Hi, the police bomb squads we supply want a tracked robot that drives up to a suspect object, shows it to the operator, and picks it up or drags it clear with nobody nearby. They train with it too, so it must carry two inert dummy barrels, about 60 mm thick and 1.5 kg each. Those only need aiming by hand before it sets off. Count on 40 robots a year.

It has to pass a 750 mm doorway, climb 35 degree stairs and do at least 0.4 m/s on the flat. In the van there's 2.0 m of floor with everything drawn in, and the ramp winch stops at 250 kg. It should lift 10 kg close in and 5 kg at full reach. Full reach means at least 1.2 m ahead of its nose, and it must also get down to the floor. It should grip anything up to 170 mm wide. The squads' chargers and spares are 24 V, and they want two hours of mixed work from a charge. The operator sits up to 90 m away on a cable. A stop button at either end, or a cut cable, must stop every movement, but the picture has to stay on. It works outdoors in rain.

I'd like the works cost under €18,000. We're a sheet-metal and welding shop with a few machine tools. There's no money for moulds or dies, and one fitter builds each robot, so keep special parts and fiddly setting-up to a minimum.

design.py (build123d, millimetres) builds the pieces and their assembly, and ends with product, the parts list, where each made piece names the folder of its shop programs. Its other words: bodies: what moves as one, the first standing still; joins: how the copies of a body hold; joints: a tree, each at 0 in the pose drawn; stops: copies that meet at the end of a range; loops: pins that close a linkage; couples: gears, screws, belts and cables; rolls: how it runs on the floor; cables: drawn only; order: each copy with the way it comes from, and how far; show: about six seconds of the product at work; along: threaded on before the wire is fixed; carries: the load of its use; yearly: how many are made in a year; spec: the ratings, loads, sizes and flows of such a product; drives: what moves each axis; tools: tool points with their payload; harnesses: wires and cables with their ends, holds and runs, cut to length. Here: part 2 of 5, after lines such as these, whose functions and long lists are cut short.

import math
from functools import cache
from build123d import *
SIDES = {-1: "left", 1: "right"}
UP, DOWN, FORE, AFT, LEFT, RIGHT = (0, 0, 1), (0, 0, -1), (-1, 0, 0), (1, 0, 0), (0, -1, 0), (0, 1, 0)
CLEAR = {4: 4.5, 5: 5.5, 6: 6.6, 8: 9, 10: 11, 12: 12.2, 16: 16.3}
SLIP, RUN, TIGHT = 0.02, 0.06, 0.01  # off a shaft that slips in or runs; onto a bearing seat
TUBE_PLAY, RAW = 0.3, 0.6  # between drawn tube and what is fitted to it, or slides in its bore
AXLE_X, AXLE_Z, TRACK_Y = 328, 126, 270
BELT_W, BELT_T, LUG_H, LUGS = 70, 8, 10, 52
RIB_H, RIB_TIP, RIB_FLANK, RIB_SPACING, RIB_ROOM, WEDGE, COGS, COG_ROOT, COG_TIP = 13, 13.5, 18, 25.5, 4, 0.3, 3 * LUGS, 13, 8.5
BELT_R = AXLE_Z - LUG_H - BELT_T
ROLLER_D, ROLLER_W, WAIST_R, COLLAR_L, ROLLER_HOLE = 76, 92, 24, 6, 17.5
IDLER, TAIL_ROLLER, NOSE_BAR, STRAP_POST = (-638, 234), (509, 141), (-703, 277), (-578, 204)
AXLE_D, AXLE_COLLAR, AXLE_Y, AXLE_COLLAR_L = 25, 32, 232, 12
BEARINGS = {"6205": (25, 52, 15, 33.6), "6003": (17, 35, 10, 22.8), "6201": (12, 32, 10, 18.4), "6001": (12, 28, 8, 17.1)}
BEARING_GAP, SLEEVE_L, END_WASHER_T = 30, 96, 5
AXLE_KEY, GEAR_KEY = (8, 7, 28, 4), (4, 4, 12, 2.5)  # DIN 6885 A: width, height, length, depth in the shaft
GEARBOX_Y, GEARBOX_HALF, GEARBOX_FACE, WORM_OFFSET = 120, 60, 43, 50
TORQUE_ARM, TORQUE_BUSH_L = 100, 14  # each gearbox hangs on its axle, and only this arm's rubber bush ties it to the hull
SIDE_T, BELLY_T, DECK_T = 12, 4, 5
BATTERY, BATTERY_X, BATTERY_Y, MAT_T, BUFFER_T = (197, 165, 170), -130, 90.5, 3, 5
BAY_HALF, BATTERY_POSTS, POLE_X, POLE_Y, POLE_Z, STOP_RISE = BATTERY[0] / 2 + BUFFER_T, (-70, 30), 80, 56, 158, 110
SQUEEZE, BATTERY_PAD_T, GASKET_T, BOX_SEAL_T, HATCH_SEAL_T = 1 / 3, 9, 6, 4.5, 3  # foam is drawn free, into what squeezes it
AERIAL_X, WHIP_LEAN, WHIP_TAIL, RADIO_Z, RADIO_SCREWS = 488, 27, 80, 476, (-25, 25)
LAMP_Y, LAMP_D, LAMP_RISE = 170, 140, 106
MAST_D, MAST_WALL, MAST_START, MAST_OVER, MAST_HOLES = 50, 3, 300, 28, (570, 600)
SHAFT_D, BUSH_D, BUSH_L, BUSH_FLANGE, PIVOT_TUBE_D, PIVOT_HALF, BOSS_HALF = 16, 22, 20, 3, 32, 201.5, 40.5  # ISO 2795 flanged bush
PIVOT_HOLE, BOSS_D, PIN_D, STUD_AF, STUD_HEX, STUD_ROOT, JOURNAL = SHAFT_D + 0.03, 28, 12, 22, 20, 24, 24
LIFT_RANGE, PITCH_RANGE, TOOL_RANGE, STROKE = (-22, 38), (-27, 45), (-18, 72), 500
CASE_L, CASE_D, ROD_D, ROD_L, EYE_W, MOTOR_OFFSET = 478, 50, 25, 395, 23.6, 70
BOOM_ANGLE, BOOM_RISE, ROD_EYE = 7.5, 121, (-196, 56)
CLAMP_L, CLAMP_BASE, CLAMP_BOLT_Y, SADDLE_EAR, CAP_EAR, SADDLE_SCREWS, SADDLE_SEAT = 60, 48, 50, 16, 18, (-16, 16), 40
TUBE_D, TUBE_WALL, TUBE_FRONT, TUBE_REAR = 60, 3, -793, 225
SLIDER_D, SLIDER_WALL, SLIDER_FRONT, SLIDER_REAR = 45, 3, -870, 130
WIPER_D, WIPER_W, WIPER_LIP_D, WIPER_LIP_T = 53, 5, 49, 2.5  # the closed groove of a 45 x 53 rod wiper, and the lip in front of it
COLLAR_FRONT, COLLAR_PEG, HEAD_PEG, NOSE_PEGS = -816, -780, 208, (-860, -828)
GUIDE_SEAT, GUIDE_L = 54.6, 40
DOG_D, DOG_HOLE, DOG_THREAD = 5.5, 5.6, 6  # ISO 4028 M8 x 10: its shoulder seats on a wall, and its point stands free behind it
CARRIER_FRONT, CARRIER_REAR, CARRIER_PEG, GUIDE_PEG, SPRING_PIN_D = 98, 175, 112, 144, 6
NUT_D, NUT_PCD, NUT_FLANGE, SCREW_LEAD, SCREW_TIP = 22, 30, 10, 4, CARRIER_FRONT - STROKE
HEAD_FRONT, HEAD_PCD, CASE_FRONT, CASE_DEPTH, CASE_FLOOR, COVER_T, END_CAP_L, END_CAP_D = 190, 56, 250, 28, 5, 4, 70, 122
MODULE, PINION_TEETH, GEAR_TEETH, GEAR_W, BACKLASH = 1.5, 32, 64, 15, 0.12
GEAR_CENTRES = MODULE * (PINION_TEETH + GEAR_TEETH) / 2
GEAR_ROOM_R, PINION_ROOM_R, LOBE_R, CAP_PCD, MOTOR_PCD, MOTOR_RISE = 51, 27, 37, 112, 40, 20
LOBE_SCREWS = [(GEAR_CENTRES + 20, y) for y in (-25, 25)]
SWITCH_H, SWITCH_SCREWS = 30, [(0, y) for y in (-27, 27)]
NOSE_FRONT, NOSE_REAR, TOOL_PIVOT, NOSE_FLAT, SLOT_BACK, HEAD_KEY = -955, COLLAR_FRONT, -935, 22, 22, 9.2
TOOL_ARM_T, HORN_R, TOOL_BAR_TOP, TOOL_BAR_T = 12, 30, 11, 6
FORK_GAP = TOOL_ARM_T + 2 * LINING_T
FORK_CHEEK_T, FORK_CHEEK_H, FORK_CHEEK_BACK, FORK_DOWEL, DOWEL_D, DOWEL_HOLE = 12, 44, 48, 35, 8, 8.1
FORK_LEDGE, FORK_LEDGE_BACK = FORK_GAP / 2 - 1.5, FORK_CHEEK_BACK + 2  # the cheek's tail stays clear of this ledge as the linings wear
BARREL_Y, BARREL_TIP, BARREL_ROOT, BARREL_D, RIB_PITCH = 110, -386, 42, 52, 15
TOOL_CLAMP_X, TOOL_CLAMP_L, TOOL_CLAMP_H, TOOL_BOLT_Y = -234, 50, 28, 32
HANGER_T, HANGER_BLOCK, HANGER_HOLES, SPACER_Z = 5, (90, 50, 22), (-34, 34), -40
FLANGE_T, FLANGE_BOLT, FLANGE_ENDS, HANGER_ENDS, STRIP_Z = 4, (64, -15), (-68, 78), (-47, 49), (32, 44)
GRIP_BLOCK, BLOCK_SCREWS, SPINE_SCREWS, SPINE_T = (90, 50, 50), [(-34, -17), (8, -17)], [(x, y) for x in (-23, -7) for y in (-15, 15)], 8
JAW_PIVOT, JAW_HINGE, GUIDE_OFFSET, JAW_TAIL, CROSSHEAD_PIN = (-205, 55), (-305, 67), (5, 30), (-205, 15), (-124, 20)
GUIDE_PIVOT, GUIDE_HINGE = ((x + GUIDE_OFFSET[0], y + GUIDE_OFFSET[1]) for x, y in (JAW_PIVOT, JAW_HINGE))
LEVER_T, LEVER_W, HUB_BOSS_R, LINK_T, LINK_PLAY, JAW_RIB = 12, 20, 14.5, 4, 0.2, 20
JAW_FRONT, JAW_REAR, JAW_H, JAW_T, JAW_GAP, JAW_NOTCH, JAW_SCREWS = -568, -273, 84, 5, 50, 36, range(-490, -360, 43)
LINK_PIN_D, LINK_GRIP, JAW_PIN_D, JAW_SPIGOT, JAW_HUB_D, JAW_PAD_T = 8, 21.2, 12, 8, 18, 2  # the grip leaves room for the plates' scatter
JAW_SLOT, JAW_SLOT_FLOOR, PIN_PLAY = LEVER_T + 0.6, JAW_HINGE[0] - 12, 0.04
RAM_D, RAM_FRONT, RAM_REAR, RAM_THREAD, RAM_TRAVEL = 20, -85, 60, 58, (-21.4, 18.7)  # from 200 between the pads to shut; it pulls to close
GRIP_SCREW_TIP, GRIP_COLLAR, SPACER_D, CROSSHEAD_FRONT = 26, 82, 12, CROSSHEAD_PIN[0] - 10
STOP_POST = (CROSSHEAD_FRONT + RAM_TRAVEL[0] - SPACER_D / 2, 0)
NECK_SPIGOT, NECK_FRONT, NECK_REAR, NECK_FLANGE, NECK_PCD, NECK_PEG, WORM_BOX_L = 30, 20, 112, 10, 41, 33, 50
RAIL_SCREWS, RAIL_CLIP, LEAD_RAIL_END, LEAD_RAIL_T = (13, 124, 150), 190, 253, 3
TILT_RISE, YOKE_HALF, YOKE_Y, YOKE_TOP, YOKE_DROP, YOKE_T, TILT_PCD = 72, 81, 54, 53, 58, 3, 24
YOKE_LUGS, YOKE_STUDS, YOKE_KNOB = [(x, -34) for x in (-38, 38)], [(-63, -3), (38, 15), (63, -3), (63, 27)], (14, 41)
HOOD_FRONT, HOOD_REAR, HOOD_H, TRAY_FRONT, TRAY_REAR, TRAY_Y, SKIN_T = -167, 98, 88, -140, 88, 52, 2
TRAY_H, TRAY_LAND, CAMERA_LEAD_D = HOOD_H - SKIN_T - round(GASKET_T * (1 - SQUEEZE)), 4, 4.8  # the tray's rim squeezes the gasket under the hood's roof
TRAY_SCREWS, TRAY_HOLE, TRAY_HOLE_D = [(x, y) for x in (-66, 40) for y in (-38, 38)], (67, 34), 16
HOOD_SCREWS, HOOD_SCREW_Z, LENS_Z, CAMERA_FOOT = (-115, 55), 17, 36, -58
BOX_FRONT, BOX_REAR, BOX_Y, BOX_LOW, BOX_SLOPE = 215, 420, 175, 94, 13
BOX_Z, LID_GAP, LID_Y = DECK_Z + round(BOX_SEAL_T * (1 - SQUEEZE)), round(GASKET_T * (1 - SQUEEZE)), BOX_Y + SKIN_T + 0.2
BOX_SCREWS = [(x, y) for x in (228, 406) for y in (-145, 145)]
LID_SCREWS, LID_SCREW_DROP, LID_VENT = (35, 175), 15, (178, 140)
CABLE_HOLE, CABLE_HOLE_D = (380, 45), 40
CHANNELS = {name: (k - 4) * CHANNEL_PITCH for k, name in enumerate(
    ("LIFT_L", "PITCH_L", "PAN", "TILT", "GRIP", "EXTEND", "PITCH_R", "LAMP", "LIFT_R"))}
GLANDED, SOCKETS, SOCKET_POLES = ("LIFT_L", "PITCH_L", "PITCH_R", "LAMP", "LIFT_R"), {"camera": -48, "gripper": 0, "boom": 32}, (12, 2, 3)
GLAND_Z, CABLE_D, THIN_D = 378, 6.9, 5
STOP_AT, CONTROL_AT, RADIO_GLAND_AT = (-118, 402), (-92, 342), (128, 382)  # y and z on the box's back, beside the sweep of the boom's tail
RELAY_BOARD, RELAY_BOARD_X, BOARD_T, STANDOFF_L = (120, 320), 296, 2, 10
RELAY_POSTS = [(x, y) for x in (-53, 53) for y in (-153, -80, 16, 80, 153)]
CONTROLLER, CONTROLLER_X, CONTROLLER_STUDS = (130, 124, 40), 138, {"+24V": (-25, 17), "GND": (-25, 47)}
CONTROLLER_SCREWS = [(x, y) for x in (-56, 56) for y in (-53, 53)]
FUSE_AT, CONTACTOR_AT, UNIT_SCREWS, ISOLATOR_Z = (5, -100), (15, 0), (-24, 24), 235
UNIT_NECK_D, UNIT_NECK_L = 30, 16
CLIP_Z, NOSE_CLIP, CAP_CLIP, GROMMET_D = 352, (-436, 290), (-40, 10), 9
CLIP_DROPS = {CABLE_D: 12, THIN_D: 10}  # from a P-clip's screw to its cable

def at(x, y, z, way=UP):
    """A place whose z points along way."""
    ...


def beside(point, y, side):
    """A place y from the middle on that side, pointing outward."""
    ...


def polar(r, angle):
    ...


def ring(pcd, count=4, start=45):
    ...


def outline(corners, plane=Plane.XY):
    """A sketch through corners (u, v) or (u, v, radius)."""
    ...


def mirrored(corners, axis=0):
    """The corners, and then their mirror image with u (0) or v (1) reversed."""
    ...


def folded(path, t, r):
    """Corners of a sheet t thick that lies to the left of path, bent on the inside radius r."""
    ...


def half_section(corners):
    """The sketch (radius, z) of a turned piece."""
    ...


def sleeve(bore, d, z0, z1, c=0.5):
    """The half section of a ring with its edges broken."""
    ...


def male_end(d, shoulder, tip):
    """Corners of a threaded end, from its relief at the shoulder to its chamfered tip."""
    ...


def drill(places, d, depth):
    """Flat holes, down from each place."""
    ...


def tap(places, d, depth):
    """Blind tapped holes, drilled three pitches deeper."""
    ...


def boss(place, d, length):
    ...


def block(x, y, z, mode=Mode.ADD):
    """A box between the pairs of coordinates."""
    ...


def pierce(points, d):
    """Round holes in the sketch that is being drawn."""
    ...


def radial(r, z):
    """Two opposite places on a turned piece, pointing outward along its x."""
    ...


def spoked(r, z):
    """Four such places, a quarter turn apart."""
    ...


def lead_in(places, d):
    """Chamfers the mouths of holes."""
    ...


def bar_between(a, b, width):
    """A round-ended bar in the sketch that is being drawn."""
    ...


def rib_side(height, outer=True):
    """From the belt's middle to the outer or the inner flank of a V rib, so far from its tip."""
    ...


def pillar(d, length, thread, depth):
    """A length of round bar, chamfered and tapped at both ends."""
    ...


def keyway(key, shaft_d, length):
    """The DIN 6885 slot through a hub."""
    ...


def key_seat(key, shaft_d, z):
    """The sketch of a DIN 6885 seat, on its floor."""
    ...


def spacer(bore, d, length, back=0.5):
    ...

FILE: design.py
def make_front_guide():
    """The groove clears the points of the collar's screws."""
    bore, r, z = (SLIDER_D + TUBE_PLAY) / 2, (GUIDE_SEAT - RUN) / 2, TUBE_FRONT
    groove = [(r, COLLAR_PEG - 4), (r - 2.2, COLLAR_PEG - 4), (r - 2.2, COLLAR_PEG + 4), (r, COLLAR_PEG + 4)]
    with BuildPart() as guide:
        revolve(half_section([(bore, z - 3), (TUBE_D / 2, z - 3), (TUBE_D / 2, z), (r, z), *groove, (r, z + GUIDE_L - 1), (r - 0.5, z + GUIDE_L),
                              (bore + 0.5, z + GUIDE_L), (bore, z + GUIDE_L - 1)]), Axis.Z)
    return guide.part


def make_rear_guide():
    """Pinned to the carrier; its groove runs on the key strip."""
    with BuildPart() as guide:
        add(Pos(0, 0, SLIDER_REAR) * spacer(SLIDER_BORE - TUBE_PLAY + 0.1, TUBE_BORE - RAW, CARRIER_REAR - SLIDER_REAR))
        block((-KEY_GROOVE / 2, KEY_GROOVE / 2), (-TUBE_D / 2, -GROOVE_FLOOR), (SLIDER_REAR, CARRIER_REAR), Mode.SUBTRACT)
        drill(radial(TUBE_BORE / 2, GUIDE_PEG), SPRING_PIN_D, 10)
    return guide.part


def make_tip_guide():
    return spacer(10, SLIDER_BORE - RAW, 12)


def make_nut_carrier():
    with BuildPart() as carrier:
        revolve(sleeve(NUT_D, SLIDER_BORE - TUBE_PLAY, CARRIER_FRONT, CARRIER_REAR), Axis.Z)
        tap([at(x, y, CARRIER_REAR) for x, y in ring(NUT_PCD)], 4, 12)
        drill(spoked(SLIDER_BORE / 2, CARRIER_PEG) + radial(SLIDER_BORE / 2, GUIDE_PEG), SPRING_PIN_D, 12)
    return carrier.part


def make_boom_head():
    """The tube's socket, and the seat of the screw's two 6201 bearings."""
    socket, seat = (TUBE_D + TUBE_PLAY) / 2, BEARINGS["6201"][1] / 2
    with BuildPart() as head:
        revolve(half_section([(socket + 0.5, HEAD_FRONT), (34, HEAD_FRONT), (39, HEAD_FRONT + 10), (39, CASE_FRONT), (seat + 0.5, CASE_FRONT), (seat, CASE_FRONT - 0.5),
                              (seat, CASE_FRONT - 20), (12.5, CASE_FRONT - 20), (12.5, TUBE_REAR), (socket, TUBE_REAR), (socket, HEAD_FRONT + 1)]), Axis.Z)
        tap([at(x, y, CASE_FRONT) for x, y in ring(HEAD_PCD, start=45 + MOTOR_RISE)], 5, 13)
        drill(spoked(39, HEAD_PEG), 8, 12)
    return head.part


def pear(r, lobe, grow=0):
    """The gear case seen from behind: a circle about the screw and one about the motor, joined by tangents."""
    lean = math.degrees(math.acos((r - lobe) / GEAR_CENTRES))
    (x0, y0), (x1, y1) = polar(r + grow, lean), polar(lobe + grow, lean)
    with BuildSketch() as shape:
        with BuildLine():
            ThreePointArc((x0, y0), (-r - grow, 0), (x0, -y0))
            ThreePointArc((GEAR_CENTRES + x1, y1), (GEAR_CENTRES + lobe + grow, 0), (GEAR_CENTRES + x1, -y1))
            for s in SIDES:
                Line((x0, s * y0), (GEAR_CENTRES + x1, s * y1))
        make_face()
    return shape.sketch


def make_gear_case():
    with BuildPart() as case:
        extrude(pear(END_CAP_D / 2, LOBE_R), CASE_DEPTH, dir=UP)
        extrude(Pos(0, 0, CASE_FLOOR) * pear(GEAR_ROOM_R, PINION_ROOM_R), CASE_DEPTH, dir=UP, mode=Mode.SUBTRACT)
        drill([at(x, 0, CASE_FLOOR) for x in (0, GEAR_CENTRES)], 25, CASE_FLOOR)
        with Locations(*[(x, y, CASE_FLOOR) for x, y in FLOOR_SCREWS]):
            CounterSinkHole(CLEAR[5] / 2, 5.6, CASE_FLOOR, 90)
        drill([at(x, y, CASE_DEPTH) for x, y in CAP_SCREWS], CLEAR[4], CASE_DEPTH)
        tap([at(x, y, CASE_DEPTH) for x, y in LOBE_SCREWS], 4, 10)
    return case.part


def make_gear_cover():
    with BuildPart() as cover:
        with BuildSketch():
            add(pear(END_CAP_D / 2, LOBE_R))
            pierce([(0, 0)], 26)
            pierce(CAP_SCREWS + LOBE_SCREWS + SWITCH_SCREWS, CLEAR[4])
        extrude(amount=COVER_T)
    return cover.part


def make_end_cap():
    r, top = END_CAP_D / 2, END_CAP_L
    with BuildPart() as cap:
        revolve(half_section([(GEAR_ROOM_R, 0), (r, 0), (r, 22), (r - 2, 24), (r - 2, top, 10), (0, top), (0, top - 5), (GEAR_ROOM_R, top - 5, 3)]), Axis.Z)
        drill([CAP_OUTLET], GROMMET_D, 12)
        tap([at(x, y, 0, DOWN) for x, y in CAP_SCREWS], 4, 10)
    return cap.part


def spur_gear(teeth):
    """Involute teeth of 20 degrees, on a 12 mm keyed bore."""
    pitch_r = MODULE * teeth / 2
    base, root, tip = pitch_r * math.cos(math.radians(20)), pitch_r - 1.25 * MODULE, pitch_r + MODULE
    involute = lambda r: math.degrees(math.sqrt((r / base) ** 2 - 1) - math.acos(base / r)) if r > base else 0
    half = lambda r: 90 / teeth - math.degrees(BACKLASH / 2 / pitch_r) + involute(pitch_r) - involute(r)
    edges = []
    for k in range(teeth):
        a, b = 360 * k / teeth, 360 * (k + 1) / teeth
        rise, fall = ([polar(r, a + s * half(r)) for r in (root, pitch_r, tip)] for s in SIDES)
        edges += [Edge.make_three_point_arc(*rise), Edge.make_line(rise[2], fall[2]), Edge.make_three_point_arc(*fall[::-1]), Edge.make_line(fall[0], polar(root, b - half(root)))]
    with BuildPart() as gear:
        with BuildSketch():
            add(Face(Wire(edges)))
            pierce([(0, 0)], PIN_D)
        extrude(amount=GEAR_W)
        keyway(GEAR_KEY, PIN_D, GEAR_W)
    return gear.part


def make_gear_spacer():
    return spacer(CLEAR[12], 17.5, COLLAR_L)


def make_screw_gear():
    return spur_gear(GEAR_TEETH)


def make_pinion():
    return spur_gear(PINION_TEETH)


def make_boom_nose():
    """It carries the gripper's clamp and the fork's fixed cheek. With its two spring pins driven out it comes off the slider, for a new wiper or guide."""
    r, socket = TUBE_D / 2, (SLIDER_D + TUBE_PLAY) / 2
    with BuildPart() as nose:
        revolve(half_section([(0, NOSE_FRONT), (r - 2, NOSE_FRONT), (r, NOSE_FRONT + 2), (r, NOSE_REAR - 0.5), (r - 0.5, NOSE_REAR), (socket + 0.5, NOSE_REAR),
                              (socket, NOSE_REAR - 1), (socket, SLIDER_FRONT), (0, SLIDER_FRONT)]), Axis.Z)
        block((-r, FORK_GAP / 2), (-r, r), (NOSE_FRONT, TOOL_PIVOT + SLOT_BACK), Mode.SUBTRACT)
        block((-r, -FORK_LEDGE), (-r, r), (NOSE_FRONT, TOOL_PIVOT + FORK_LEDGE_BACK), Mode.SUBTRACT)
        block((NOSE_FLAT, r), (-r, r), (NOSE_FRONT, TOOL_PIVOT + HEAD_KEY), Mode.SUBTRACT)  # this flat's shoulder keeps the bolt's head from turning
        drill(radial(r, TOOL_PIVOT)[:1], CLEAR[12], TUBE_D)
        drill(radial(r, TOOL_PIVOT + FORK_DOWEL)[:1], DOWEL_D - SLIP, TUBE_D)
        drill([place for z in NOSE_PEGS for place in radial(r, z)], SPRING_PIN_D, 10)
    return nose.part


# ---------------------------------------------------------------- tool head

def make_fork_cheek():
    with BuildPart() as cheek:
        with BuildSketch(Plane.XZ):
            add(outline(mirrored([(NOSE_FRONT - TOOL_PIVOT, FORK_CHEEK_H / 2, 4), (FORK_CHEEK_BACK, FORK_CHEEK_H / 2, 4)], 1)))
            pierce([(0, 0)], CLEAR[12])
            pierce([(FORK_DOWEL, 0)], DOWEL_HOLE)
        extrude(amount=FORK_CHEEK_T / 2, both=True)
    return cheek.part


def make_tool_arm():
    """The flanks of its two horns lie flat on the back of the fork at the ends of the range."""
    meet = math.degrees(math.acos(SLOT_BACK / HORN_R))
    upper, lower = meet + TOOL_RANGE[1] - BOOM_ANGLE, TOOL_RANGE[0] - meet - BOOM_ANGLE
    heel = polar(SLOT_BACK / math.cos(math.radians(TOOL_RANGE[1] - TOOL_RANGE[0]) / 2), (upper + lower) / 2)
    seat = TOOL_BAR_TOP - TOOL_BAR_T
    with BuildPart() as arm:
        with BuildSketch(Plane.XZ):
            add(outline([polar(HORN_R, lower), (*heel, 32), polar(HORN_R, upper), (-22, 22, 8), (-85, 36, 40), (-200, seat), (TOOL_CLAMP_X - 25, seat),
                         (TOOL_CLAMP_X - 25, -8, 5), (-195, -14, 40), (-85, 12, 40), (-20, -14, 20), (0, -29, 4)]))
            pierce([(0, 0)], CLEAR[12])
        extrude(amount=TOOL_ARM_T / 2, both=True)
    return arm.part


def make_tool_bar():
    with BuildPart() as bar:
        with BuildSketch():
            RectangleRounded(40, 2 * (BARREL_Y + TOOL_BOLT_Y + 14), 6)
            pierce([(0, s * BARREL_Y + k * TOOL_BOLT_Y) for s in SIDES for k in SIDES], 10)
        extrude(amount=-TOOL_BAR_T)
    return bar.part


def make_tool_clamp():
    with BuildPart() as clamp:
        with BuildSketch(Plane.YZ):
            add(outline(mirrored([(TOOL_BOLT_Y + 11, 2), (TOOL_BOLT_Y + 11, TOOL_CLAMP_H, 3)])))
            pierce([(0, 0)], BARREL_ROOT)
        extrude(amount=TOOL_CLAMP_L / 2, both=True)
        drill([at(0, s * TOOL_BOLT_Y, TOOL_CLAMP_H) for s in SIDES], CLEAR[10], TOOL_CLAMP_H)
    return clamp.part


def make_dummy_barrel():
    r, root, seat = BARREL_D / 2, BARREL_ROOT / 2, TOOL_CLAMP_X - TOOL_CLAMP_L / 2 - BARREL_TIP
    grooves = [*[(z, z + 8) for z in range(8, 115, RIB_PITCH)], (seat - 0.2, seat + TOOL_CLAMP_L + 0.2), *[(z, z + 8) for z in range(192, 225, RIB_PITCH)]]
    with BuildPart() as barrel:
        revolve(half_section([(0, 15), (12.5, 15), (12.5, 0), (r - 1, 0), (r, 1), *[p for a, b in grooves for p in ((r, a), (root, a), (root, b), (r, b))],
                              (r, 238), (29, 240), (29, 296, 3), (14, 296), (9, 315), (0, 315)]), Axis.Z)
    return barrel.part


# ---------------------------------------------------------------- gripper

def make_hanger_flange():
    with BuildPart() as flange:
        with BuildSketch():
            add(outline(mirrored([(x, HANGER_BLOCK[1] / 2 + HANGER_T, 5) for x in FLANGE_ENDS], 1)))
            pierce([FLANGE_BOLT, *[(x, 0) for x in SADDLE_SCREWS]], CLEAR[8])
        extrude(amount=FLANGE_T)
    return flange.part


def make_hanger_block():
    """Its top lies under the flange."""
    length, width, height = HANGER_BLOCK
    with BuildPart() as hanger:
        Box(length, width, height, align=(Align.CENTER, Align.CENTER, Align.MAX))
        drill([at(x, 0, 0) for x in SADDLE_SCREWS], 8, height)
        tap([beside((x, -height / 2), width / 2, s) for x in HANGER_HOLES for s in SIDES], 6, 13)
    return hanger.part


def make_hanger_plate():
    def from_saddle(x, z):
        p = (GRIPPER.inverse() * HANGER * Pos(x, 0, z)).position
        return p.X, p.Z
    front, rear = HANGER_ENDS
    with BuildPart() as plate:
        with BuildSketch(Plane.XZ):
            add(outline([(front, -56, 6), (rear, -56, 6), (rear, from_saddle(45, -1)[1], 4), (front, from_saddle(-51, -1)[1], 4)]))
            pierce([from_saddle(x, -HANGER_BLOCK[2] / 2) for x in HANGER_HOLES] + [(x, SPACER_Z) for x in HANGER_HOLES] + BLOCK_SCREWS, CLEAR[6])
        extrude(amount=HANGER_T / 2, both=True)
    return plate.part


def make_hanger_strip():
    with BuildPart() as strip:
        block(HANGER_ENDS, (-SKIN_T / 2, SKIN_T / 2), STRIP_Z)
    return strip.part


def make_hanger_spacer():
    return pillar(SPACER_D, GRIP_BLOCK[1], 6, 15)


def make_grip_block():
    x, y, z = (size / 2 for size in GRIP_BLOCK)
    with BuildPart() as guide:
        Box(*GRIP_BLOCK)
        drill([at(x, 0, 0, AFT)], RAM_D, 2 * x)
        drill([at(x, 0, 0, AFT)], NECK_SPIGOT, x - NECK_FRONT + 1)
        drill([beside((NECK_PEG, 0), y, s) for s in SIDES], 8, 14)
        tap([beside(p, y, s) for p in BLOCK_SCREWS for s in SIDES], 6, 13)
        tap([at(*p, s * z, (0, 0, s)) for p in SPINE_SCREWS for s in SIDES], 6, 15)
        tap([at(RAIL_SCREWS[0], 0, z)], 5, 9)
    return guide.part


def make_spine():
    """The two are tied by the jaw pins and the stop post."""
    (x, y), stem = GUIDE_PIVOT, GRIP_BLOCK[1] / 2 - 0.5
    with BuildPart() as spine:
        with BuildSketch():
            add(outline(mirrored([(3, stem, 3), (x + 30, stem, 20), (x + 11, y + 12, 10), (x - 13, y + 12, 10), (x - 21, stem, 30)], 1)))
            pierce([*SPINE_SCREWS, STOP_POST], CLEAR[6])
            pierce([(px, s * py) for px, py in (JAW_PIVOT, GUIDE_PIVOT) for s in SIDES], JAW_SPIGOT + 0.03)
        extrude(amount=SPINE_T / 2, both=True)
    return spine.part


def swing_link(pivot, *eyes):
    """Drawn for the right side; turned over, it serves the left."""
    with BuildPart() as link:
        with BuildSketch():
            with Locations(pivot):
                Circle(HUB_BOSS_R)
            for eye in eyes:
                bar_between(pivot, eye, LEVER_W)
            pierce([pivot], JAW_HUB_D)
            pierce(eyes, LINK_PIN_D)
        extrude(amount=LEVER_T / 2, both=True)
    return link.part


def make_jaw_lever():
    return swing_link(JAW_PIVOT, JAW_HINGE, JAW_TAIL)


def make_guide_link():
    return swing_link(GUIDE_PIVOT, GUIDE_HINGE)


def make_jaw_rib():
    """Backs the jaw, and takes the lever and the guide link in its fork."""
    (x, y), back, front = GUIDE_HINGE, JAW_GAP + JAW_T, JAW_SCREWS[0] - 18
    with BuildPart() as rib:
        with BuildSketch():
            add(outline([(front, back), (x + 10, back), (x + 10, y + 10, 9), (x - 26, y + 10, 8), (x - 48, back + JAW_RIB, 10), (front, back + JAW_RIB, 8)]))
            pierce([JAW_HINGE, GUIDE_HINGE], LINK_PIN_D)
        extrude(amount=JAW_RIB / 2, both=True)
        block((JAW_SLOT_FLOOR, JAW_REAR), (back, y + 10), (-JAW_SLOT / 2, JAW_SLOT / 2), Mode.SUBTRACT)
        drill([beside((sx, 0), back + JAW_RIB, 1) for sx in JAW_SCREWS], CLEAR[5], JAW_RIB)
    return rib.part


def make_jaw():
    with BuildPart() as jaw:
        with BuildSketch(Plane.XZ.offset(-JAW_GAP)):
            add(outline(mirrored([(JAW_FRONT, JAW_H / 2, 3), (JAW_REAR, JAW_H / 2, 3), (JAW_REAR, 8, 2), (JAW_REAR - JAW_NOTCH, 8, 2)], 1)))
            pierce([(x, 0) for x in JAW_SCREWS], 5)
            pierce([(JAW_REAR - 16, s * 28) for s in SIDES], 7)
        extrude(amount=-JAW_T)
    return jaw.part


def make_jaw_pad():
    with BuildPart() as pad:
        extrude(outline(mirrored([(JAW_FRONT, JAW_H / 2 - 1, 3), (JAW_REAR - JAW_NOTCH, JAW_H / 2 - 1, 3)], 1), Plane.XZ.offset(-JAW_GAP)), JAW_PAD_T)
    return pad.part


def make_jaw_hub():
    bore, r, h = JAW_PIN_D / 2, JAW_HUB_D / 2 + 0.025, GRIP_BLOCK[2] / 2 - 0.1
    with BuildPart() as hub:
        revolve(half_section([(bore, -h), (r - 0.7, -h), (r - 0.2, 1 - h), (r - 0.2, -LEVER_T / 2 - 1), (r, -LEVER_T / 2), (r, LEVER_T / 2), (10.5, LEVER_T / 2),
                              (10.5, h), (bore + 0.5, h), (bore, h - 0.5)]), Axis.Z)
    return hub.part


def make_jaw_pin():
    """The spines are drawn tight on its shoulders, and the hub turns between them."""
    r, spigot, h = (JAW_PIN_D - PIN_PLAY) / 2, JAW_SPIGOT / 2, GRIP_BLOCK[2] / 2
    end = [(r, h - 0.3), (r - 0.3, h), (spigot, h), (spigot, h + SPINE_T - 3.5), *male_end(8, h + SPINE_T - 3.5, h + SPINE_T + 9)]
    return turned_unit(mirrored(end[::-1], 1))


def make_link_pin():
    """Headed at z = 0, with the groove for a DIN 6799 clip of 6 under the grip."""
    r, grip = (LINK_PIN_D - PIN_PLAY) / 2, LINK_GRIP
    groove = grip + CLIP_SIZES[6][1] + 0.05
    return turned_unit([(0, 3), (r + 2, 3), (r + 2.5, 2.5), (r + 2.5, 0), (r, 0), (r, -grip), (3, -grip), (3, -groove), (r, -groove),
                        (r, -grip - 3), (r - 0.5, -grip - 3.5), (0, -grip - 3.5)])


def make_toggle_link():
    length = math.dist(JAW_TAIL, CROSSHEAD_PIN)
    with BuildPart() as link:
        with BuildSketch():
            SlotCenterPoint((length / 2, 0), (0, 0), 18)
            pierce([(0, 0), (length, 0)], LINK_PIN_D)
        extrude(amount=LINK_T / 2, both=True)
    return link.part


def make_crosshead():
    x, y = CROSSHEAD_PIN
    with BuildPart() as head:
        with BuildSketch():
            add(outline(mirrored([(RAM_FRONT, 12, 2), (x + 6, y + 10, 6), (CROSSHEAD_FRONT, y + 10, 8)], 1)))
            pierce([(x, s * y) for s in SIDES], LINK_PIN_D)
        extrude(amount=LEVER_T / 2, both=True)
        tap([at(RAM_FRONT, 0, 0, AFT)], 8, 16)
    return head.part


def make_grip_ram():
    """The screw's bronze nut, which slides in the block."""
    r = (RAM_D - RUN) / 2
    with BuildPart() as ram:
        revolve(half_section([(0, RAM_REAR), (r - 0.5, RAM_REAR), (r, RAM_REAR - 1), (r, RAM_FRONT + 0.5), (r - 0.5, RAM_FRONT), *male_end(8, RAM_FRONT, RAM_FRONT - 14)]), Axis.Z)
        tap([at(0, 0, RAM_REAR)], 12, RAM_THREAD)
    return ram.part


def make_grip_screw():
    """M12 in front of the collar; behind it a 6001 seat and a flat for the worm wheel."""
    r, collar, end = PIN_D / 2, NECK_REAR - BEARINGS["6001"][2], NECK_REAR + WORM_BOX_L
    with BuildPart() as screw:
        revolve(half_section([(0, end), (r - 0.5, end), (r, end - 0.5), (r, collar), (7.5, collar), (7.5, GRIP_COLLAR), *male_end(12, GRIP_COLLAR, GRIP_SCREW_TIP)]), Axis.Z)
        block((r - 1, r), (-r, r), (NECK_REAR + 10, end), Mode.SUBTRACT)
        tap([at(0, 0, end)], 6, 12)
    return screw.part


def make_grip_neck():
    spigot, seat, face, flange = (NECK_SPIGOT - RUN) / 2, BEARINGS["6001"][1] / 2, GRIP_BLOCK[0] / 2, NECK_REAR - NECK_FLANGE
    with BuildPart() as neck:
        revolve(half_section([(10.5, NECK_FRONT), (spigot - 0.5, NECK_FRONT), (spigot, NECK_FRONT + 1), (spigot, face), (16.5, face), (16.5, flange), (24.5, flange),
                              (24.5, NECK_REAR), (seat + 0.5, NECK_REAR), (seat, NECK_REAR - 0.5), (seat, NECK_REAR - 8), (10.5, NECK_REAR - 8)]), Axis.Z)
        drill([at(x, y, NECK_REAR) for x, y in ring(NECK_PCD)], CLEAR[4], NECK_FLANGE)
        drill(radial(NECK_SPIGOT / 2, NECK_PEG), DOG_HOLE, 5)
    return neck.part


def make_lead_rail():
    """Ties the gripper's motor to the block, and carries the clip of its lead."""
    with BuildPart() as rail:
        with BuildSketch():
            add(outline(mirrored([(5, 12, 3), (LEAD_RAIL_END, 12, 8)], 1)))
            pierce([(x, 0) for x in RAIL_SCREWS], CLEAR[5])
            pierce([(RAIL_CLIP, 0)], CLEAR[4])
        extrude(amount=LEAD_RAIL_T)
    return rail.part


# ---------------------------------------------------------------- camera housing, relay box and boards

def make_camera_yoke():
    y = YOKE_Y + YOKE_T
    with BuildPart() as yoke:
        extrude(outline(folded(mirrored([(y, -YOKE_DROP), (y, YOKE_TOP)]), YOKE_T, 4), Plane.YZ), YOKE_HALF, both=True)
        fillet(yoke.edges().filter_by(Axis.Y).group_by(Axis.Z)[0], 14)
        drill([beside(p, y, s) for p in ring(TILT_PCD) for s in SIDES], CLEAR[4], YOKE_T)
        drill([beside(p, y, s) for p in YOKE_LUGS + YOKE_STUDS for s in SIDES] + [beside(YOKE_KNOB, y, -1)], 4, YOKE_T)
        drill([at(*p, YOKE_TOP) for p in TRAY_SCREWS], 5.4, YOKE_T)
        drill([at(CAMERA_FOOT, 0, YOKE_TOP), at(*TRAY_HOLE, YOKE_TOP)], TRAY_HOLE_D, YOKE_T)
    return yoke.part


def make_yoke_lug():
    """A forked tab; its screw is the origin."""
    with BuildPart() as lug:
        with BuildSketch(Plane.XZ):
            add(outline(mirrored([(10, 8, 8), (10, -24, 2), (3.5, -24, 1), (3.5, -10, 3)])))
            pierce([(0, 0)], CLEAR[4])
        extrude(amount=SKIN_T / 2, both=True)
    return lug.part


def make_camera_tray():
    """A channel; its two end walls are welded in all round, on the land that it leaves beyond them."""
    with BuildPart() as tray:
        extrude(outline(folded(mirrored([(-TRAY_Y, TRAY_H), (-TRAY_Y, 0)]), SKIN_T, SKIN_T), Plane.YZ.offset(TRAY_FRONT - TRAY_LAND)), TRAY_REAR - TRAY_FRONT + 2 * TRAY_LAND)
        drill([at(*TRAY_HOLE, SKIN_T)], TRAY_HOLE_D, SKIN_T)
        drill([beside((x, HOOD_SCREW_Z), TRAY_Y, s) for x in HOOD_SCREWS for s in SIDES], 5.4, SKIN_T)
        drill([at(*p, SKIN_T) for p in TRAY_SCREWS], CLEAR[4], SKIN_T)
        drill([at(CAMERA_FOOT, 0, SKIN_T)], 7, SKIN_T)  # for the camera's 1/4-20 foot
    return tray.part


def tray_wall(window):
    with BuildPart() as wall:
        with BuildSketch(Plane.YZ):
            add(outline(mirrored([(TRAY_Y - SKIN_T, SKIN_T, SKIN_T), (TRAY_Y - SKIN_T, TRAY_H)])))
            if window:
                pierce([(0, LENS_Z)], 44)
        extrude(amount=SKIN_T)
    return wall.part


def make_tray_front():
    return tray_wall(window=True)


def make_tray_back():
    return tray_wall(window=False)


def make_hood_gasket():
    length = TRAY_REAR - TRAY_FRONT
    with BuildPart() as gasket:
        with BuildSketch():
            with Locations((TRAY_FRONT + length / 2, 0)):
                RectangleRounded(length + 12, 2 * TRAY_Y - 0.6, 2)
                RectangleRounded(length - 20, 2 * TRAY_Y - 24, 4, mode=Mode.SUBTRACT)
        extrude(amount=GASKET_T)
    return gasket.part


def make_camera_hood():
    y = TRAY_Y + SKIN_T
    with BuildPart() as hood:
        extrude(outline(folded(mirrored([(y, 2), (y, HOOD_H)]), SKIN_T, SKIN_T), Plane.YZ.offset(HOOD_FRONT)), HOOD_REAR - HOOD_FRONT)
        fillet(hood.edges().filter_by(Axis.Y).group_by(Axis.Z)[0], 3)
        drill([beside((x, HOOD_SCREW_Z), y, s) for x in HOOD_SCREWS for s in SIDES], CLEAR[4], SKIN_T)
    return hood.part


def make_camera_window():
    with BuildPart() as window:
        with BuildSketch(Plane.YZ):
            RectangleRounded(66, 58, 6)
        extrude(amount=3)
    return window.part


def make_relay_box():
    """Its underside lies on z = 0, and its rim rises to the rear. The corners are welded shut; the beads aren't drawn"""
    bend, tall = 2 * SKIN_T + 1, 160
    rim = lambda x: BOX_LOW + (x - BOX_FRONT) * math.tan(math.radians(BOX_SLOPE))
    with BuildPart() as box:
        extrude(outline(folded(mirrored([(-BOX_Y, tall), (-BOX_Y, 0)]), SKIN_T, SKIN_T), Plane.YZ.offset(BOX_FRONT + bend)), BOX_REAR - BOX_FRONT - 2 * bend)
        for s in SIDES:
            block((BOX_FRONT, BOX_REAR), (s * BOX_Y, s * (BOX_Y - SKIN_T)), (6, tall))
        split(bisect_by=Plane(BOX_RIM), keep=Keep.BOTTOM)
        walls = [(BOX_FRONT, BOX_LOW), (BOX_FRONT, 0), (BOX_REAR, 0), (BOX_REAR, rim(BOX_REAR - SKIN_T))]
        extrude(outline(folded(walls, SKIN_T, SKIN_T), Plane.XZ), BOX_Y - bend, both=True)
        for x in (BOX_FRONT, BOX_REAR - SKIN_T):
            block((x, x + SKIN_T), (2.4 - BOX_Y, BOX_Y - 2.4), (6, rim(x)))
        drill([at(BOX_FRONT, y, GLAND_Z - BOX_Z, FORE) for y in (*[CHANNELS[c] for c in GLANDED], *SOCKETS.values())], CLEAR[16], SKIN_T)
        for (y, z), d in ((STOP_AT, 22.3), (CONTROL_AT, 22.3), (RADIO_GLAND_AT, CLEAR[16])):
            drill([at(BOX_REAR, y, z - BOX_Z, AFT)], d, SKIN_T)
        drill([BOX_RIM * beside((x, -LID_SCREW_DROP), BOX_Y, s) for x in LID_SCREWS for s in SIDES], 5.4, SKIN_T)
        drill([at(*p, SKIN_T) for p in BOX_SCREWS], CLEAR[5], SKIN_T)
        drill([at(RELAY_BOARD_X + x, y, SKIN_T) for x, y in RELAY_POSTS], 7.1, SKIN_T)
        drill([at(*CABLE_HOLE, SKIN_T)], CABLE_HOLE_D, SKIN_T)
    return box.part


def make_relay_lid():
    """The lips at front and rear keep it flat on its gasket."""
    top, bend, front, rear = LID_GAP + SKIN_T, 2 * SKIN_T + 1, -9, LID_L + 9
    with BuildPart() as lid:
        extrude(outline(folded(mirrored([(LID_Y, -26), (LID_Y, top)]), SKIN_T, SKIN_T), Plane.YZ.offset(front + bend)), rear - front - 2 * bend)
        fillet(lid.edges().filter_by(Axis.Y).group_by(Axis.Z)[0], 5)
        extrude(outline(folded([(rear, -8), (rear, top), (front, top), (front, -8)], SKIN_T, SKIN_T), Plane.XZ), LID_Y - bend, both=True)
        drill([beside((x, -LID_SCREW_DROP), LID_Y, s) for x in LID_SCREWS for s in SIDES], CLEAR[4], SKIN_T)
        drill([at(*LID_VENT, top)], CLEAR[16], SKIN_T)
    return lid.part


def make_lid_gasket():
    with BuildPart() as gasket:
        with BuildSketch():
            with Locations((LID_L / 2, 0)):
                RectangleRounded(LID_L + 8, 2 * BOX_Y - 0.6, 2)
                RectangleRounded(LID_L - 20, 2 * BOX_Y - 24, 4, mode=Mode.SUBTRACT)
        extrude(amount=GASKET_T)
    return gasket.part


def make_box_seal():
    """Lies round the wires' way between deck and box, whose feet set its squeeze."""
    with BuildPart() as seal:
        with BuildSketch():
            Circle(CABLE_HOLE_D / 2 + 13)
            pierce([(0, 0)], CABLE_HOLE_D + 1)
        extrude(amount=BOX_SEAL_T / 2, both=True)
    return seal.part


def make_relay_board():
    with BuildPart() as board:
        with BuildSketch():
            Rectangle(*RELAY_BOARD)
            pierce(RELAY_POSTS, 4.3)
        extrude(amount=BOARD_T)
    return board.part


# ---------------------------------------------------------------- bought units

def belt_loop(out):
    """The sketch that the track encloses, taken so far out from the inside of its carcass."""
    wheels = [(Vector(-AXLE_X, AXLE_Z), BELT_R + out), (Vector(AXLE_X, AXLE_Z), BELT_R + out), (Vector(*IDLER), ROLLER_D / 2 + out)]
    runs = []
    for (a, ra), (b, rb) in zip(wheels, wheels[1:] + wheels[:1]):
        normal = (b - a).normalized().rotate(Axis.Z, -math.degrees(math.acos((ra - rb) / (b - a).length)))
        runs.append((a + normal * ra, b + normal * rb))
    return Face(Wire([edge for (a, b), (c, _) in zip(runs, runs[1:] + runs[:1]) for edge in (Edge.make_line(a, b), Edge.make_tangent_arc(b, b - a, c))]))


def along_belt(shape, count):
    """Copies of a sketch, evenly spaced along the cords."""
    cords = belt_loop(BELT_T / 2).outer_wire()
    return [Plane(cords @ (k / count), x_dir=cords % (k / count), z_dir=UP) * shape for k in range(count)]

def make_track():
    skin, path = BELT_T / 2, Plane.XZ * belt_loop(0).outer_wire()
    ribs = outline(mirrored([(rib_side(RIB_H + 2) + WEDGE, -2), (rib_side(-1) + WEDGE, RIB_H + 1),
                             (rib_side(-1, False) - WEDGE, RIB_H + 1), (rib_side(RIB_H + 0.5, False) - WEDGE, -0.5)]), Plane.YZ)
    with BuildPart() as track:
        sweep(Pos(path @ 0) * ribs, path)
        with BuildSketch(Plane.XZ):
            add(belt_loop(skin))
            add(belt_loop(1), mode=Mode.SUBTRACT)
            add(along_belt(outline(mirrored([(COG_ROOT / 2, skin - 2), (COG_TIP / 2, skin + RIB_H)])), COGS))
        extrude(amount=BELT_W / 2, both=True, mode=Mode.INTERSECT)
        with BuildSketch(Plane.XZ):
            add(along_belt(outline(mirrored([(15, 0), (10, -skin - LUG_H - 1)])), LUGS))
            add(belt_loop(BELT_T))
            add(belt_loop(BELT_T + LUG_H), mode=Mode.INTERSECT)
            add(belt_loop(0), mode=Mode.SUBTRACT)
        extrude(amount=BELT_W / 2, both=True)
    return track.part


def make_drive_gearmotor():
    """Worm box about the axle, with the motor and its brake lying forward above it."""
    h = GEARBOX_HALF
    with BuildPart() as unit:
        extrude(outline(mirrored([(h, -h, 6), (h, WORM_OFFSET + 34, 16)]), Plane.XZ), 40, both=True)
        motor = [(0, h), (34, h), (34, 68), (50, 68), (50, 84), (48, 84), (48, 226), (50, 226), (50, 248, 4), (42, 248), (42, 282, 6), (0, 282)]
        revolve(at(0, 0, WORM_OFFSET, FORE) * half_section(motor), Axis((0, 0, WORM_OFFSET), AFT))
        boss(at(h, 0, WORM_OFFSET, AFT), 50, 5)
        for s in SIDES:
            boss(beside((0, 0), 40, s), 86, GEARBOX_FACE - 40)
        drill([beside((0, 0), GEARBOX_FACE, 1)], 33.2, 2 * GEARBOX_FACE)
        drill([beside((0, 0), 13, 1)], 86, 26)
    return unit.part


def make_torque_arm():
    """Comes screwed to the gearbox's outer face, which lies on z = 0. The rubber between its eye and the bolt's sleeve isn't drawn apart"""
    with BuildPart() as arm:
        with BuildSketch():
            Circle(43)
            bar_between((0, 0), (TORQUE_ARM, 0), 36)
            pierce([(0, 0)], 50)
        extrude(amount=4)
        boss(at(TORQUE_ARM, 0, 0), 36, TORQUE_BUSH_L - 2)
        boss(at(TORQUE_ARM, 0, 0), 18, TORQUE_BUSH_L)
        drill([at(TORQUE_ARM, 0, TORQUE_BUSH_L)], 10.2, TORQUE_BUSH_L)
    return arm.part


def make_drive_output():
    """The hollow shaft with its worm wheel; z as on the axle."""
    with BuildPart() as output:
        boss(at(0, 0, -BEARING_SPAN, DOWN), 33, SLEEVE_L)
        boss(at(0, 0, GEARBOX_Y - AXLE_Y - 12.8), 84, 25.6)
        drill([at(0, 0, -BEARING_SPAN)], AXLE_D + 0.03, SLEEVE_L)
        keyway(AXLE_KEY, AXLE_D, -BEARING_SPAN - SLEEVE_L)
    return output.part


def actuator_eye():
    drill([beside((0, 0), 15, 1)], PIN_D + 0.05, 30)
    lead_in([beside((0, 0), EYE_W / 2, s) for s in SIDES], PIN_D + 0.05)


def make_actuator_case():
    """From the foot's eye along x: gear case, cover tube with the screw inside, and the motor beside it."""
    r = CASE_D / 2
    with BuildPart() as case:
        extrude(outline(mirrored([(-13, 13, 12), (30, 13)], 1), Plane.XZ), EYE_W / 2, both=True)
        for x, length, width in ((28, 60, 58), (52, 10, 61)):
            with BuildSketch(Plane.YZ.offset(x)):
                with Locations((0, MOTOR_OFFSET / 2)):
                    RectangleRounded(width, MOTOR_OFFSET + width + 6, 20)
            extrude(amount=length)
        fillet(case.faces().sort_by(Axis.X)[-1].edges(), 2)
        tube = [(0, 86), (r + 2, 86), (r + 2, 104), (r, 106), (r, CASE_L, 4), (ROD_D / 2 + 0.05, CASE_L), (ROD_D / 2 + 0.05, CASE_L - 32), (22, CASE_L - 32),
                (22, 100), (8, 100), (8, CASE_L - 28), (0, CASE_L - 28)]
        revolve(at(0, 0, 0, AFT) * half_section(tube), Axis.X)
        motor = [(0, 86), (26, 86), (26, 94), (29, 94), (29, 176), (30, 176), (30, 192, 5), (11, 192), (11, 199, 3), (0, 199)]
        revolve(at(0, 0, MOTOR_OFFSET, AFT) * half_section(motor), Axis((0, 0, MOTOR_OFFSET), AFT))
        for s in SIDES:
            boss(at(190, s * 19, MOTOR_OFFSET, AFT), 8, 5)
            boss(at(86, s * 20, MOTOR_OFFSET / 2, AFT), 9, 6)
            boss(beside((75, MOTOR_OFFSET), 28, s), 14, 6)  # a lead outlet on each side; one is used
        actuator_eye()
    return case.part


def make_actuator_rod():
    """From its eye back along x: the push tube and its nut."""
    r = ROD_D / 2
    with BuildPart() as rod:
        revolve(at(0, 0, 0, AFT) * half_section([(0, 15), (r, 15, 4), (r, 40 - ROD_L), (21.9, 40 - ROD_L), (21.9, -ROD_L), (8.1, -ROD_L), (8.1, 40 - ROD_L),
                                                 (9.5, 40 - ROD_L), (9.5, -25), (0, -25)]), Axis.X)
        for s in SIDES:
            block((-18, 16), (s * EYE_W / 2, s * r), (-r, r), Mode.SUBTRACT)
        actuator_eye()
    return rod.part


def make_boom_motor():
    """Its flange lies on z = 0."""
    with BuildPart() as motor:
        revolve(half_section([(7.6, 3), (12.47, 3), (12.47, 0), (30, 0), (30, -38), (31.5, -38), (31.5, -140, 6), (0, -140), (0, -20.1), (12.1, -20.1), (12.1, -9.9), (7.6, -9.9)]), Axis.Z)
        drill([at(x, y, 0) for x, y in ring(MOTOR_PCD)], 5, 13)
    return motor.part


def make_boom_motor_shaft():
    r, end = (PIN_D - SLIP) / 2, COLLAR_L + GEAR_W - 0.5
    with BuildPart() as shaft:
        revolve(half_section([(0, -20), (12, -20), (12, -10), (7.5, -10), (7.5, COLLAR_L), (r, COLLAR_L), (r, end), (0, end)]), Axis.Z)
        extrude(key_seat(GEAR_KEY, PIN_D, GEAR_KEY_AT), 4, mode=Mode.SUBTRACT)
        drill([at(0, 0, end)], 5, 12)
    return shaft.part


def make_lead_screw():
    """Tr16x4 with its ends machined: two 6201 seats, a key seat, M12, and a tang for the limit switch."""
    r, z = PIN_D / 2, CASE_FRONT
    with BuildPart() as screw:
        revolve(half_section([(0, SCREW_TIP - 11.5), (4.98, SCREW_TIP - 11.5), (4.98, SCREW_TIP), (8, SCREW_TIP), (8, z - 20), (r, z - 20), (r, z + 30), (3, z + 30), (3, z + 46), (0, z + 46)]), Axis.Z)
        extrude(key_seat(GEAR_KEY, PIN_D, z + GEAR_KEY_AT), 4, mode=Mode.SUBTRACT)
        block((2, 3), (-3, 3), (z + 32, z + 46), Mode.SUBTRACT)
        drill([at(0, 0, SCREW_TIP - 11.5, DOWN)], 5, 12)
    return screw.part


def make_lead_nut():
    r = (NUT_D - RUN) / 2
    with BuildPart() as nut:
        revolve(half_section([(8.05, -32), (r, -32), (r, 0), (20, 0), (20, NUT_FLANGE), (8.05, NUT_FLANGE)]), Axis.Z)
        drill([at(x, y, NUT_FLANGE) for x, y in ring(NUT_PCD)], CLEAR[4], NUT_FLANGE)
    return nut.part


def make_limit_switch():
    with BuildPart() as switch:
        revolve(half_section([(5, 0), (35, 0), (35, SWITCH_H, 4), (0, SWITCH_H), (0, 20.2), (10.1, 20.2), (10.1, 2.8), (5, 2.8)]), Axis.Z)
        drill([at(x, y, 0, DOWN) for x, y in SWITCH_SCREWS], 4, 10)
    return switch.part


def make_limit_cam():
    with BuildPart() as cam:
        boss(at(0, 0, 3), 20, 17)
        drill([at(0, 0, 3, DOWN)], 6.05, 13)
        block((2.03, 4), (-3, 3), (3, 18))
    return cam.part


def make_grip_gearmotor():
    """The worm box lies along x from its flange; the motor lies across, under it."""
    with BuildPart() as unit:
        extrude(outline(mirrored([(25, 25, 6), (25, -46, 8)]), Plane.YZ), WORM_BOX_L)
        can = [(0, 24), (22, 24), (22, 30), (31, 30), (31, 38), (29, 38), (29, 92, 4), (20, 92), (20, 89), (10, 89), (10, 97, 3), (0, 97)]
        revolve(at(WORM_BOX_L / 2, 0, -33, LEFT) * half_section(can), Axis((WORM_BOX_L / 2, 0, -33), LEFT))
        drill([at(0, 0, 0, FORE)], 17.2, WORM_BOX_L)
        drill([at(0, 0, 0, FORE)], 22, 2)
        drill([at(17.8, 0, 0, FORE)], 32.4, 14.4)
        drill([at(0, y, z, FORE) for y, z in ring(NECK_PCD)], 4, 12)
        drill([at(x - NECK_REAR, 0, 25) for x in RAIL_SCREWS[1:]], 5, 9)
    return unit.part


def make_grip_output():
    with BuildPart() as output:
        boss(at(0, 0, 0), 17, WORM_BOX_L + 1)
        boss(at(0, 0, 18), 32, 14)
        drill([at(0, 0, 0, DOWN)], PIN_D + 0.03, WORM_BOX_L + 1)
        block((PIN_D / 2 - 0.98, 7), (-4, 4), (14, WORM_BOX_L))
    return output.part


def make_head_base():
    with BuildPart() as base:
        revolve(half_section([(0, 0), (32, 0), (32, 14), (12, 14), (12, 24), (20, 24), (20, 32), (0, 32)]), Axis.Z)
        drill([at(x, 0, 0, DOWN) for x in SADDLE_SCREWS], 8, 12)
    return base.part


def make_head_body():
    with BuildPart() as body:
        extrude(outline(mirrored([(45, 14.2, 4), (45, TILT_RISE + 45, 44)]), Plane.XZ), YOKE_Y - 10, both=True)
        drill([at(0, 0, 14, DOWN)], 24.1, 12)
        drill([at(0, 0, 23.9, DOWN)], 40.2, 8.2)
        drill([beside((0, TILT_RISE), YOKE_Y, 1)], 16.1, 2 * YOKE_Y)
        boss(at(44, -20, 40, AFT), 20, 26)  # socket of the coiled lead
    return body.part


def make_head_shaft():
    with BuildPart() as shaft:
        boss(beside((0, 0), -YOKE_Y, 1), 16, 2 * YOKE_Y)
        for s in SIDES:
            boss(beside((0, 0), YOKE_Y - 9.8, s), 36, 9.8)
        drill([beside(p, YOKE_Y, s) for p in ring(TILT_PCD) for s in SIDES], 4, 9)
    return shaft.part


def make_camera():
    """Its 1/4-20 foot is the origin."""
    z = LENS_Z - SKIN_T
    with BuildPart() as camera:
        extrude(outline(mirrored([(30, 0, 4), (30, 2 * z - 6, 4)]), Plane.YZ.offset(-20)), 100)
        revolve(at(-20, 0, z, FORE) * half_section([(0, 0), (15, 0), (15, 8), (20, 10), (20, 54), (17, 54), (17, 50), (0, 50)]), Axis((0, 0, z), AFT))
        drill([at(0, 0, 0, DOWN)], 6.35, 10)
    return camera.part


def make_lamp():
    """Stands on its M10 stud, and shines forward."""
    r = LAMP_D / 2
    with BuildPart() as lamp:
        revolve(at(0, 0, LAMP_RISE, AFT) * half_section([(0, 68), (r - 2, 68, 64), (r - 2, -14), (r, -14), (r, -32, 4), (r - 6, -32), (r - 6, -26), (0, -26)]), Axis((0, 0, LAMP_RISE), AFT))
        boss(at(12, 0, LAMP_RISE), 10, r + 10)
        boss(at(0, 0, 0), 22, 12)
        block((-12, 12), (-9, 9), (10, 44))
        boss(beside((0, 22), -15, 1), 14, 30)
        boss(at(0, 0, 0, DOWN), 10, 33)
    return lamp.part


def make_lamp_lens():
    r = LAMP_D / 2 - 6
    with BuildPart() as lens:
        revolve(half_section([(0, 0), (r, 0), (r, 6), (r / 2, 20, 100), (0, 20)]), Axis.Z)
    return lens.part


def make_whip_aerial():
    with BuildPart() as aerial:
        revolve(half_section([(0, -WHIP_TAIL), (4, -WHIP_TAIL), (4, -21), (5, -20), (5, 0), (13, 0), (13, 5), (7, 8), (7, 24), (0, 24)]), Axis.Z)
        with Locations((0, 0, 24)):
            Sphere(10)
        lean = Pos(0, 0, 24) * Rot(0, -WHIP_LEAN, 0)
        whip = [(0, 0), (6, 0), (6, 16), (20, 16, 3), (20, 78, 3), (5, 78), (4, 100), (1.8, 104), (1.2, 840), (3, 842), (3, 850), (0, 850)]
        revolve(lean * half_section(whip), lean.z_axis)
    return aerial.part


def make_video_aerial():
    with BuildPart() as aerial:
        revolve(half_section([(0, -20), (5, -20), (5, 0), (15, 0), (15, 24, 3), (6, 26), (5, 50), (0, 50)]), Axis.Z)
        boss(Pos(0, 0, 45) * Rot(0, -4, 0), 6, 265)
    return aerial.part


def make_radio():
    """Its back lies on y = 0."""
    with BuildPart() as radio:
        extrude(outline(mirrored([(-20, 45, 6), (48, 45, 6)], 1), Plane.XZ), 36)
        extrude(outline(mirrored([(-17, 42, 5), (45, 42, 5)], 1), Plane.XZ), 42)
        drill([beside((0, z), 0, 1) for z in RADIO_SCREWS], 5, 12)
        drill([beside((14 + x, z), 42, -1) for x, z in ring(10, 6)], 2.5, 2)  # microphone
    return radio.part


def make_battery():
    length, width, height = BATTERY
    with BuildPart() as battery:
        with BuildSketch():
            RectangleRounded(length, width, 5)
        extrude(amount=height)
        block((POLE_X - 20, length), (-width, width), (POLE_Z - 6, height), Mode.SUBTRACT)
        for s in SIDES:
            boss(at(POLE_X, s * POLE_Y, POLE_Z, DOWN), 16, 6)
        block((-45, 45), (-30, 30), (height - 8, height), Mode.SUBTRACT)
        extrude(outline(folded(mirrored([(56, height - 1), (50, height + 18)]), 3, 6), Plane.XZ), 11, both=True)  # carrying handle
    return battery.part


def make_fuse_holder():
    with BuildPart() as holder:
        extrude(outline(mirrored([(18, -42, 5), (18, 42, 5)])), 22)
        block((-9, 9), (-12, 12), (22, 32))
        for s in SIDES:
            boss(at(0, s * 28, 22), 14, 6)
        drill([at(0, y, 0, DOWN) for y in UNIT_SCREWS], 5, 10)
    return holder.part


def make_contactor():
    with BuildPart() as contactor:
        extrude(outline(mirrored([(24, -32, 4), (24, 32, 4)])), 12)
        boss(at(0, 0, 12), 44, 40)
        block((-22, 22), (-28, 28), (52, 76))
        block((15, 28), (-9, 9), (24, 40))
        for s in SIDES:
            boss(at(0, s * 17, 76), 14, 6)
        drill([at(0, y, 0, DOWN) for y in UNIT_SCREWS], 5, 10)
    return contactor.part


def make_track_controller():
    """Its base passes its heat to the floor. The supply studs stand on top, and the sockets face the rear."""
    length, width, height = CONTROLLER
    with BuildPart() as controller:
        with BuildSketch():
            RectangleRounded(length, width, 6)
        extrude(amount=height)
        for x, y in CONTROLLER_STUDS.values():
            boss(at(x, y, height), 14, 6)
        drill([at(x, y, 0, DOWN) for x, y in CONTROLLER_SCREWS], 5, 10)
    return controller.part


def panel_unit(front):
    """A body with two studs behind the hull's rear wall, and a neck through it."""
    with BuildPart() as unit:
        extrude(outline(mirrored([(32, -22, 6), (32, 22, 6)]), Plane.YZ), -26)
        boss(at(0, 0, 0, AFT), UNIT_NECK_D, UNIT_NECK_L)
        for s in SIDES:
            boss(at(-26, s * 17, 0, FORE), 14, 6)
        if front == "key":
            extrude(outline(mirrored([(UNIT_NECK_L, 6), (24, 14, 3), (44, 14, 5)], 1), Plane.XZ), 4, both=True)
        elif front == "cap":
            boss(at(UNIT_NECK_L, 0, 0, AFT), 22, 6)
        else:
            drill([at(UNIT_NECK_L, s * 6, 0, AFT) for s in SIDES], 6, 14)
        drill([at(0, y, 0, AFT) for y in UNIT_SCREWS], 5, 10)
    return unit.part


def make_isolator():
    return panel_unit("key")


def make_charge_socket():
    return panel_unit("socket")


def make_coil_fuse():
    return panel_unit("cap")


def make_charge_fuse():
    return panel_unit("cap")


def make_charge_cap():
    """Pushed over the socket's neck, from the hull's wall at z = 0; a strap ties it to a ring that stays there"""
    bore, r, face = UNIT_NECK_D / 2 - 0.3, UNIT_NECK_D / 2 + 2.5, UNIT_NECK_L - BELLY_T
    with BuildPart() as cap:
        revolve(half_section([(bore, 0), (r, 0), (r, 2), (bore, 2)]), Axis.Z)
        extrude(outline(folded([(1 - r, face + 1), (-r - 14, face + 1), (-r - 14, 0.3), (1 - r, 0.3)], 1.4, 4), Plane.YZ), 3, both=True)
        revolve(half_section([(bore + 0.8, 3), (r, 3), (r, face + 3, 1.5), (0, face + 3), (0, face), (bore, face), (bore, 4)]), Axis.Z)
    return cap.part


def turned_unit(corners):
    with BuildPart() as unit:
        revolve(half_section(corners), Axis.Z)
    return unit.part


def make_stop_button():
    return turned_unit([(0, -34), (9, -34), (9, -14), (11, -14), (11, 0), (15, 0), (15, 10), (9, 10), (9, 18), (20, 18), (20, 30, 8), (0, 30)])


def make_control_socket():
    return turned_unit([(0, -14), (11, -14), (11, 0), (15, 0), (15, 4), (11.5, 4), (11.5, 20), (9.5, 20), (9.5, 8), (0, 8)])


def make_lead_socket():
    return turned_unit([(0, -12), (8, -12), (8, 0), (11, 0), (11, 3), (8, 3), (8, 12), (0, 12)])


def make_lead_plug():
    return turned_unit([(8, 0), (10.5, 0), (10.5, 14), (9, 14), (9, 32), (5, 44), (0, 44), (0, 9.5), (8, 9.5)])


def make_gland():
    with BuildPart() as gland:
        revolve(half_section([(5, -10), (8, -10), (8, 6), (10.5, 6), (10.5, 22, 5), (CABLE_D / 2, 22), (CABLE_D / 2, 4), (5, 2)]), Axis.Z)
        extrude(hexagon(19, 12), 4)
    return gland.part


def cable_clip(d):
    """A P-clip: its screw is the origin, and the cable runs along x."""
    drop, rise = CLIP_DROPS[d], d / 2 + 1.5
    with BuildPart() as clip:
        block((-6, 6), (-drop, 5), (0, 2))
        boss(at(-6, -drop, rise, AFT), d + 2.8, 12)
        drill([at(6, -drop, rise, AFT)], d, 12)
        drill([at(0, 0, 2)], CLEAR[4], 2)
    return clip.part


def grommet(hole, bore, wall):
    a, b = bore / 2, hole / 2
    return turned_unit([(a, 2), (b + 1.5, 2, 1), (b + 1.5, 0), (b, 0), (b, -wall), (b + 0.8, -wall), (b - 0.5, -wall - 2), (a, -wall - 2)])


def make_pivot_bush():
    bore, r, end = SHAFT_D / 2 + 0.025, BUSH_D / 2 + 0.02, BUSH_FLANGE - BUSH_L
    return turned_unit([(bore, BUSH_FLANGE - 0.5), (bore + 0.5, BUSH_FLANGE), (14, BUSH_FLANGE), (14, 0), (r, 0), (r, end + 1), (r - 0.5, end), (bore + 0.5, end), (bore, end + 0.5)])


def make_mast_plug():
    """Its three ribs are drawn as the tube presses them back; free, they are 1 mm larger"""
    r, bore = MAST_D / 2, MAST_D / 2 - MAST_WALL + 0.07
    ribs = [p for z in (-1, -4, -7) for p in ((bore - 1.3, z), (bore, z), (bore, z - 1.5))]
    return turned_unit([(0, 9), (r, 9, 8), (r, 0), (bore - 1.3, 0), *ribs, (bore - 1.3, -10), (r - 6, -10), (r - 6, 3), (0, 3)])


def make_thumb_screw():
    return turned_unit([(0, -6), (1.5, -6), (2, -5.5), (2, 0), (4, 0), (4, 6), (8, 6), (8, 9), (7.5, 9.5), (0, 9.5)])


def make_lid_vent():
    """Its membrane lets air through, and no water."""
    with BuildPart() as vent:
        revolve(half_section([(5, -10), (8, -10), (8, 4), (11, 4), (11, 9, 3), (0, 9), (0, 3), (5, 3)]), Axis.Z)
        extrude(hexagon(22, 12), 4)
    return vent.part


def make_hub_cap():
    return turned_unit([(16.5, 1.5), (16, 1), (16.6, 0), (18.5, 0), (18.2, 14, 4), (0, 14), (0, 12), (16.5, 12, 2)])


def lip_seal(bore, d, width):
    """Drawn as fitted; free, its lip is smaller and its rim larger"""
    a, b = bore / 2, d / 2
    return turned_unit([(a, 0), (a + 1.2, 0), (a + 1.6, width - 2), (b - 1.2, width - 2), (b - 1.2, 0), (b, 0), (b, width), (a + 0.6, width), (a, 1.5)])


def make_wiper():
    """Its heel lies in the groove from z = 0, and its scraping lip reaches out in front. Drawn as fitted"""
    a, b = SLIDER_D / 2, WIPER_D / 2
    return turned_unit([(a, -2), (a + 0.7, -2), (a + 1.7, 0), (b, 0), (b, WIPER_W), (a + 0.6, WIPER_W), (a + 0.6, 1), (a, -0.5)])


def parallel_key(key, shaft_d):
    with BuildPart() as bar:
        extrude(key_seat(key, shaft_d, 0), key[1])
    return bar.part


def make_clamp_handle():
    with BuildPart() as handle:
        revolve(half_section([(0, 0), (10, 0), (11, 12), (8, 18), (0, 18)]), Axis.Z)
        for s in SIDES:
            boss(Pos(0, 0, 7) * Rot(0, s * 62, 0) * Pos(0, 0, 6), 7, 66)
        drill([at(0, 0, 18)], 10, 18)
    return handle.part
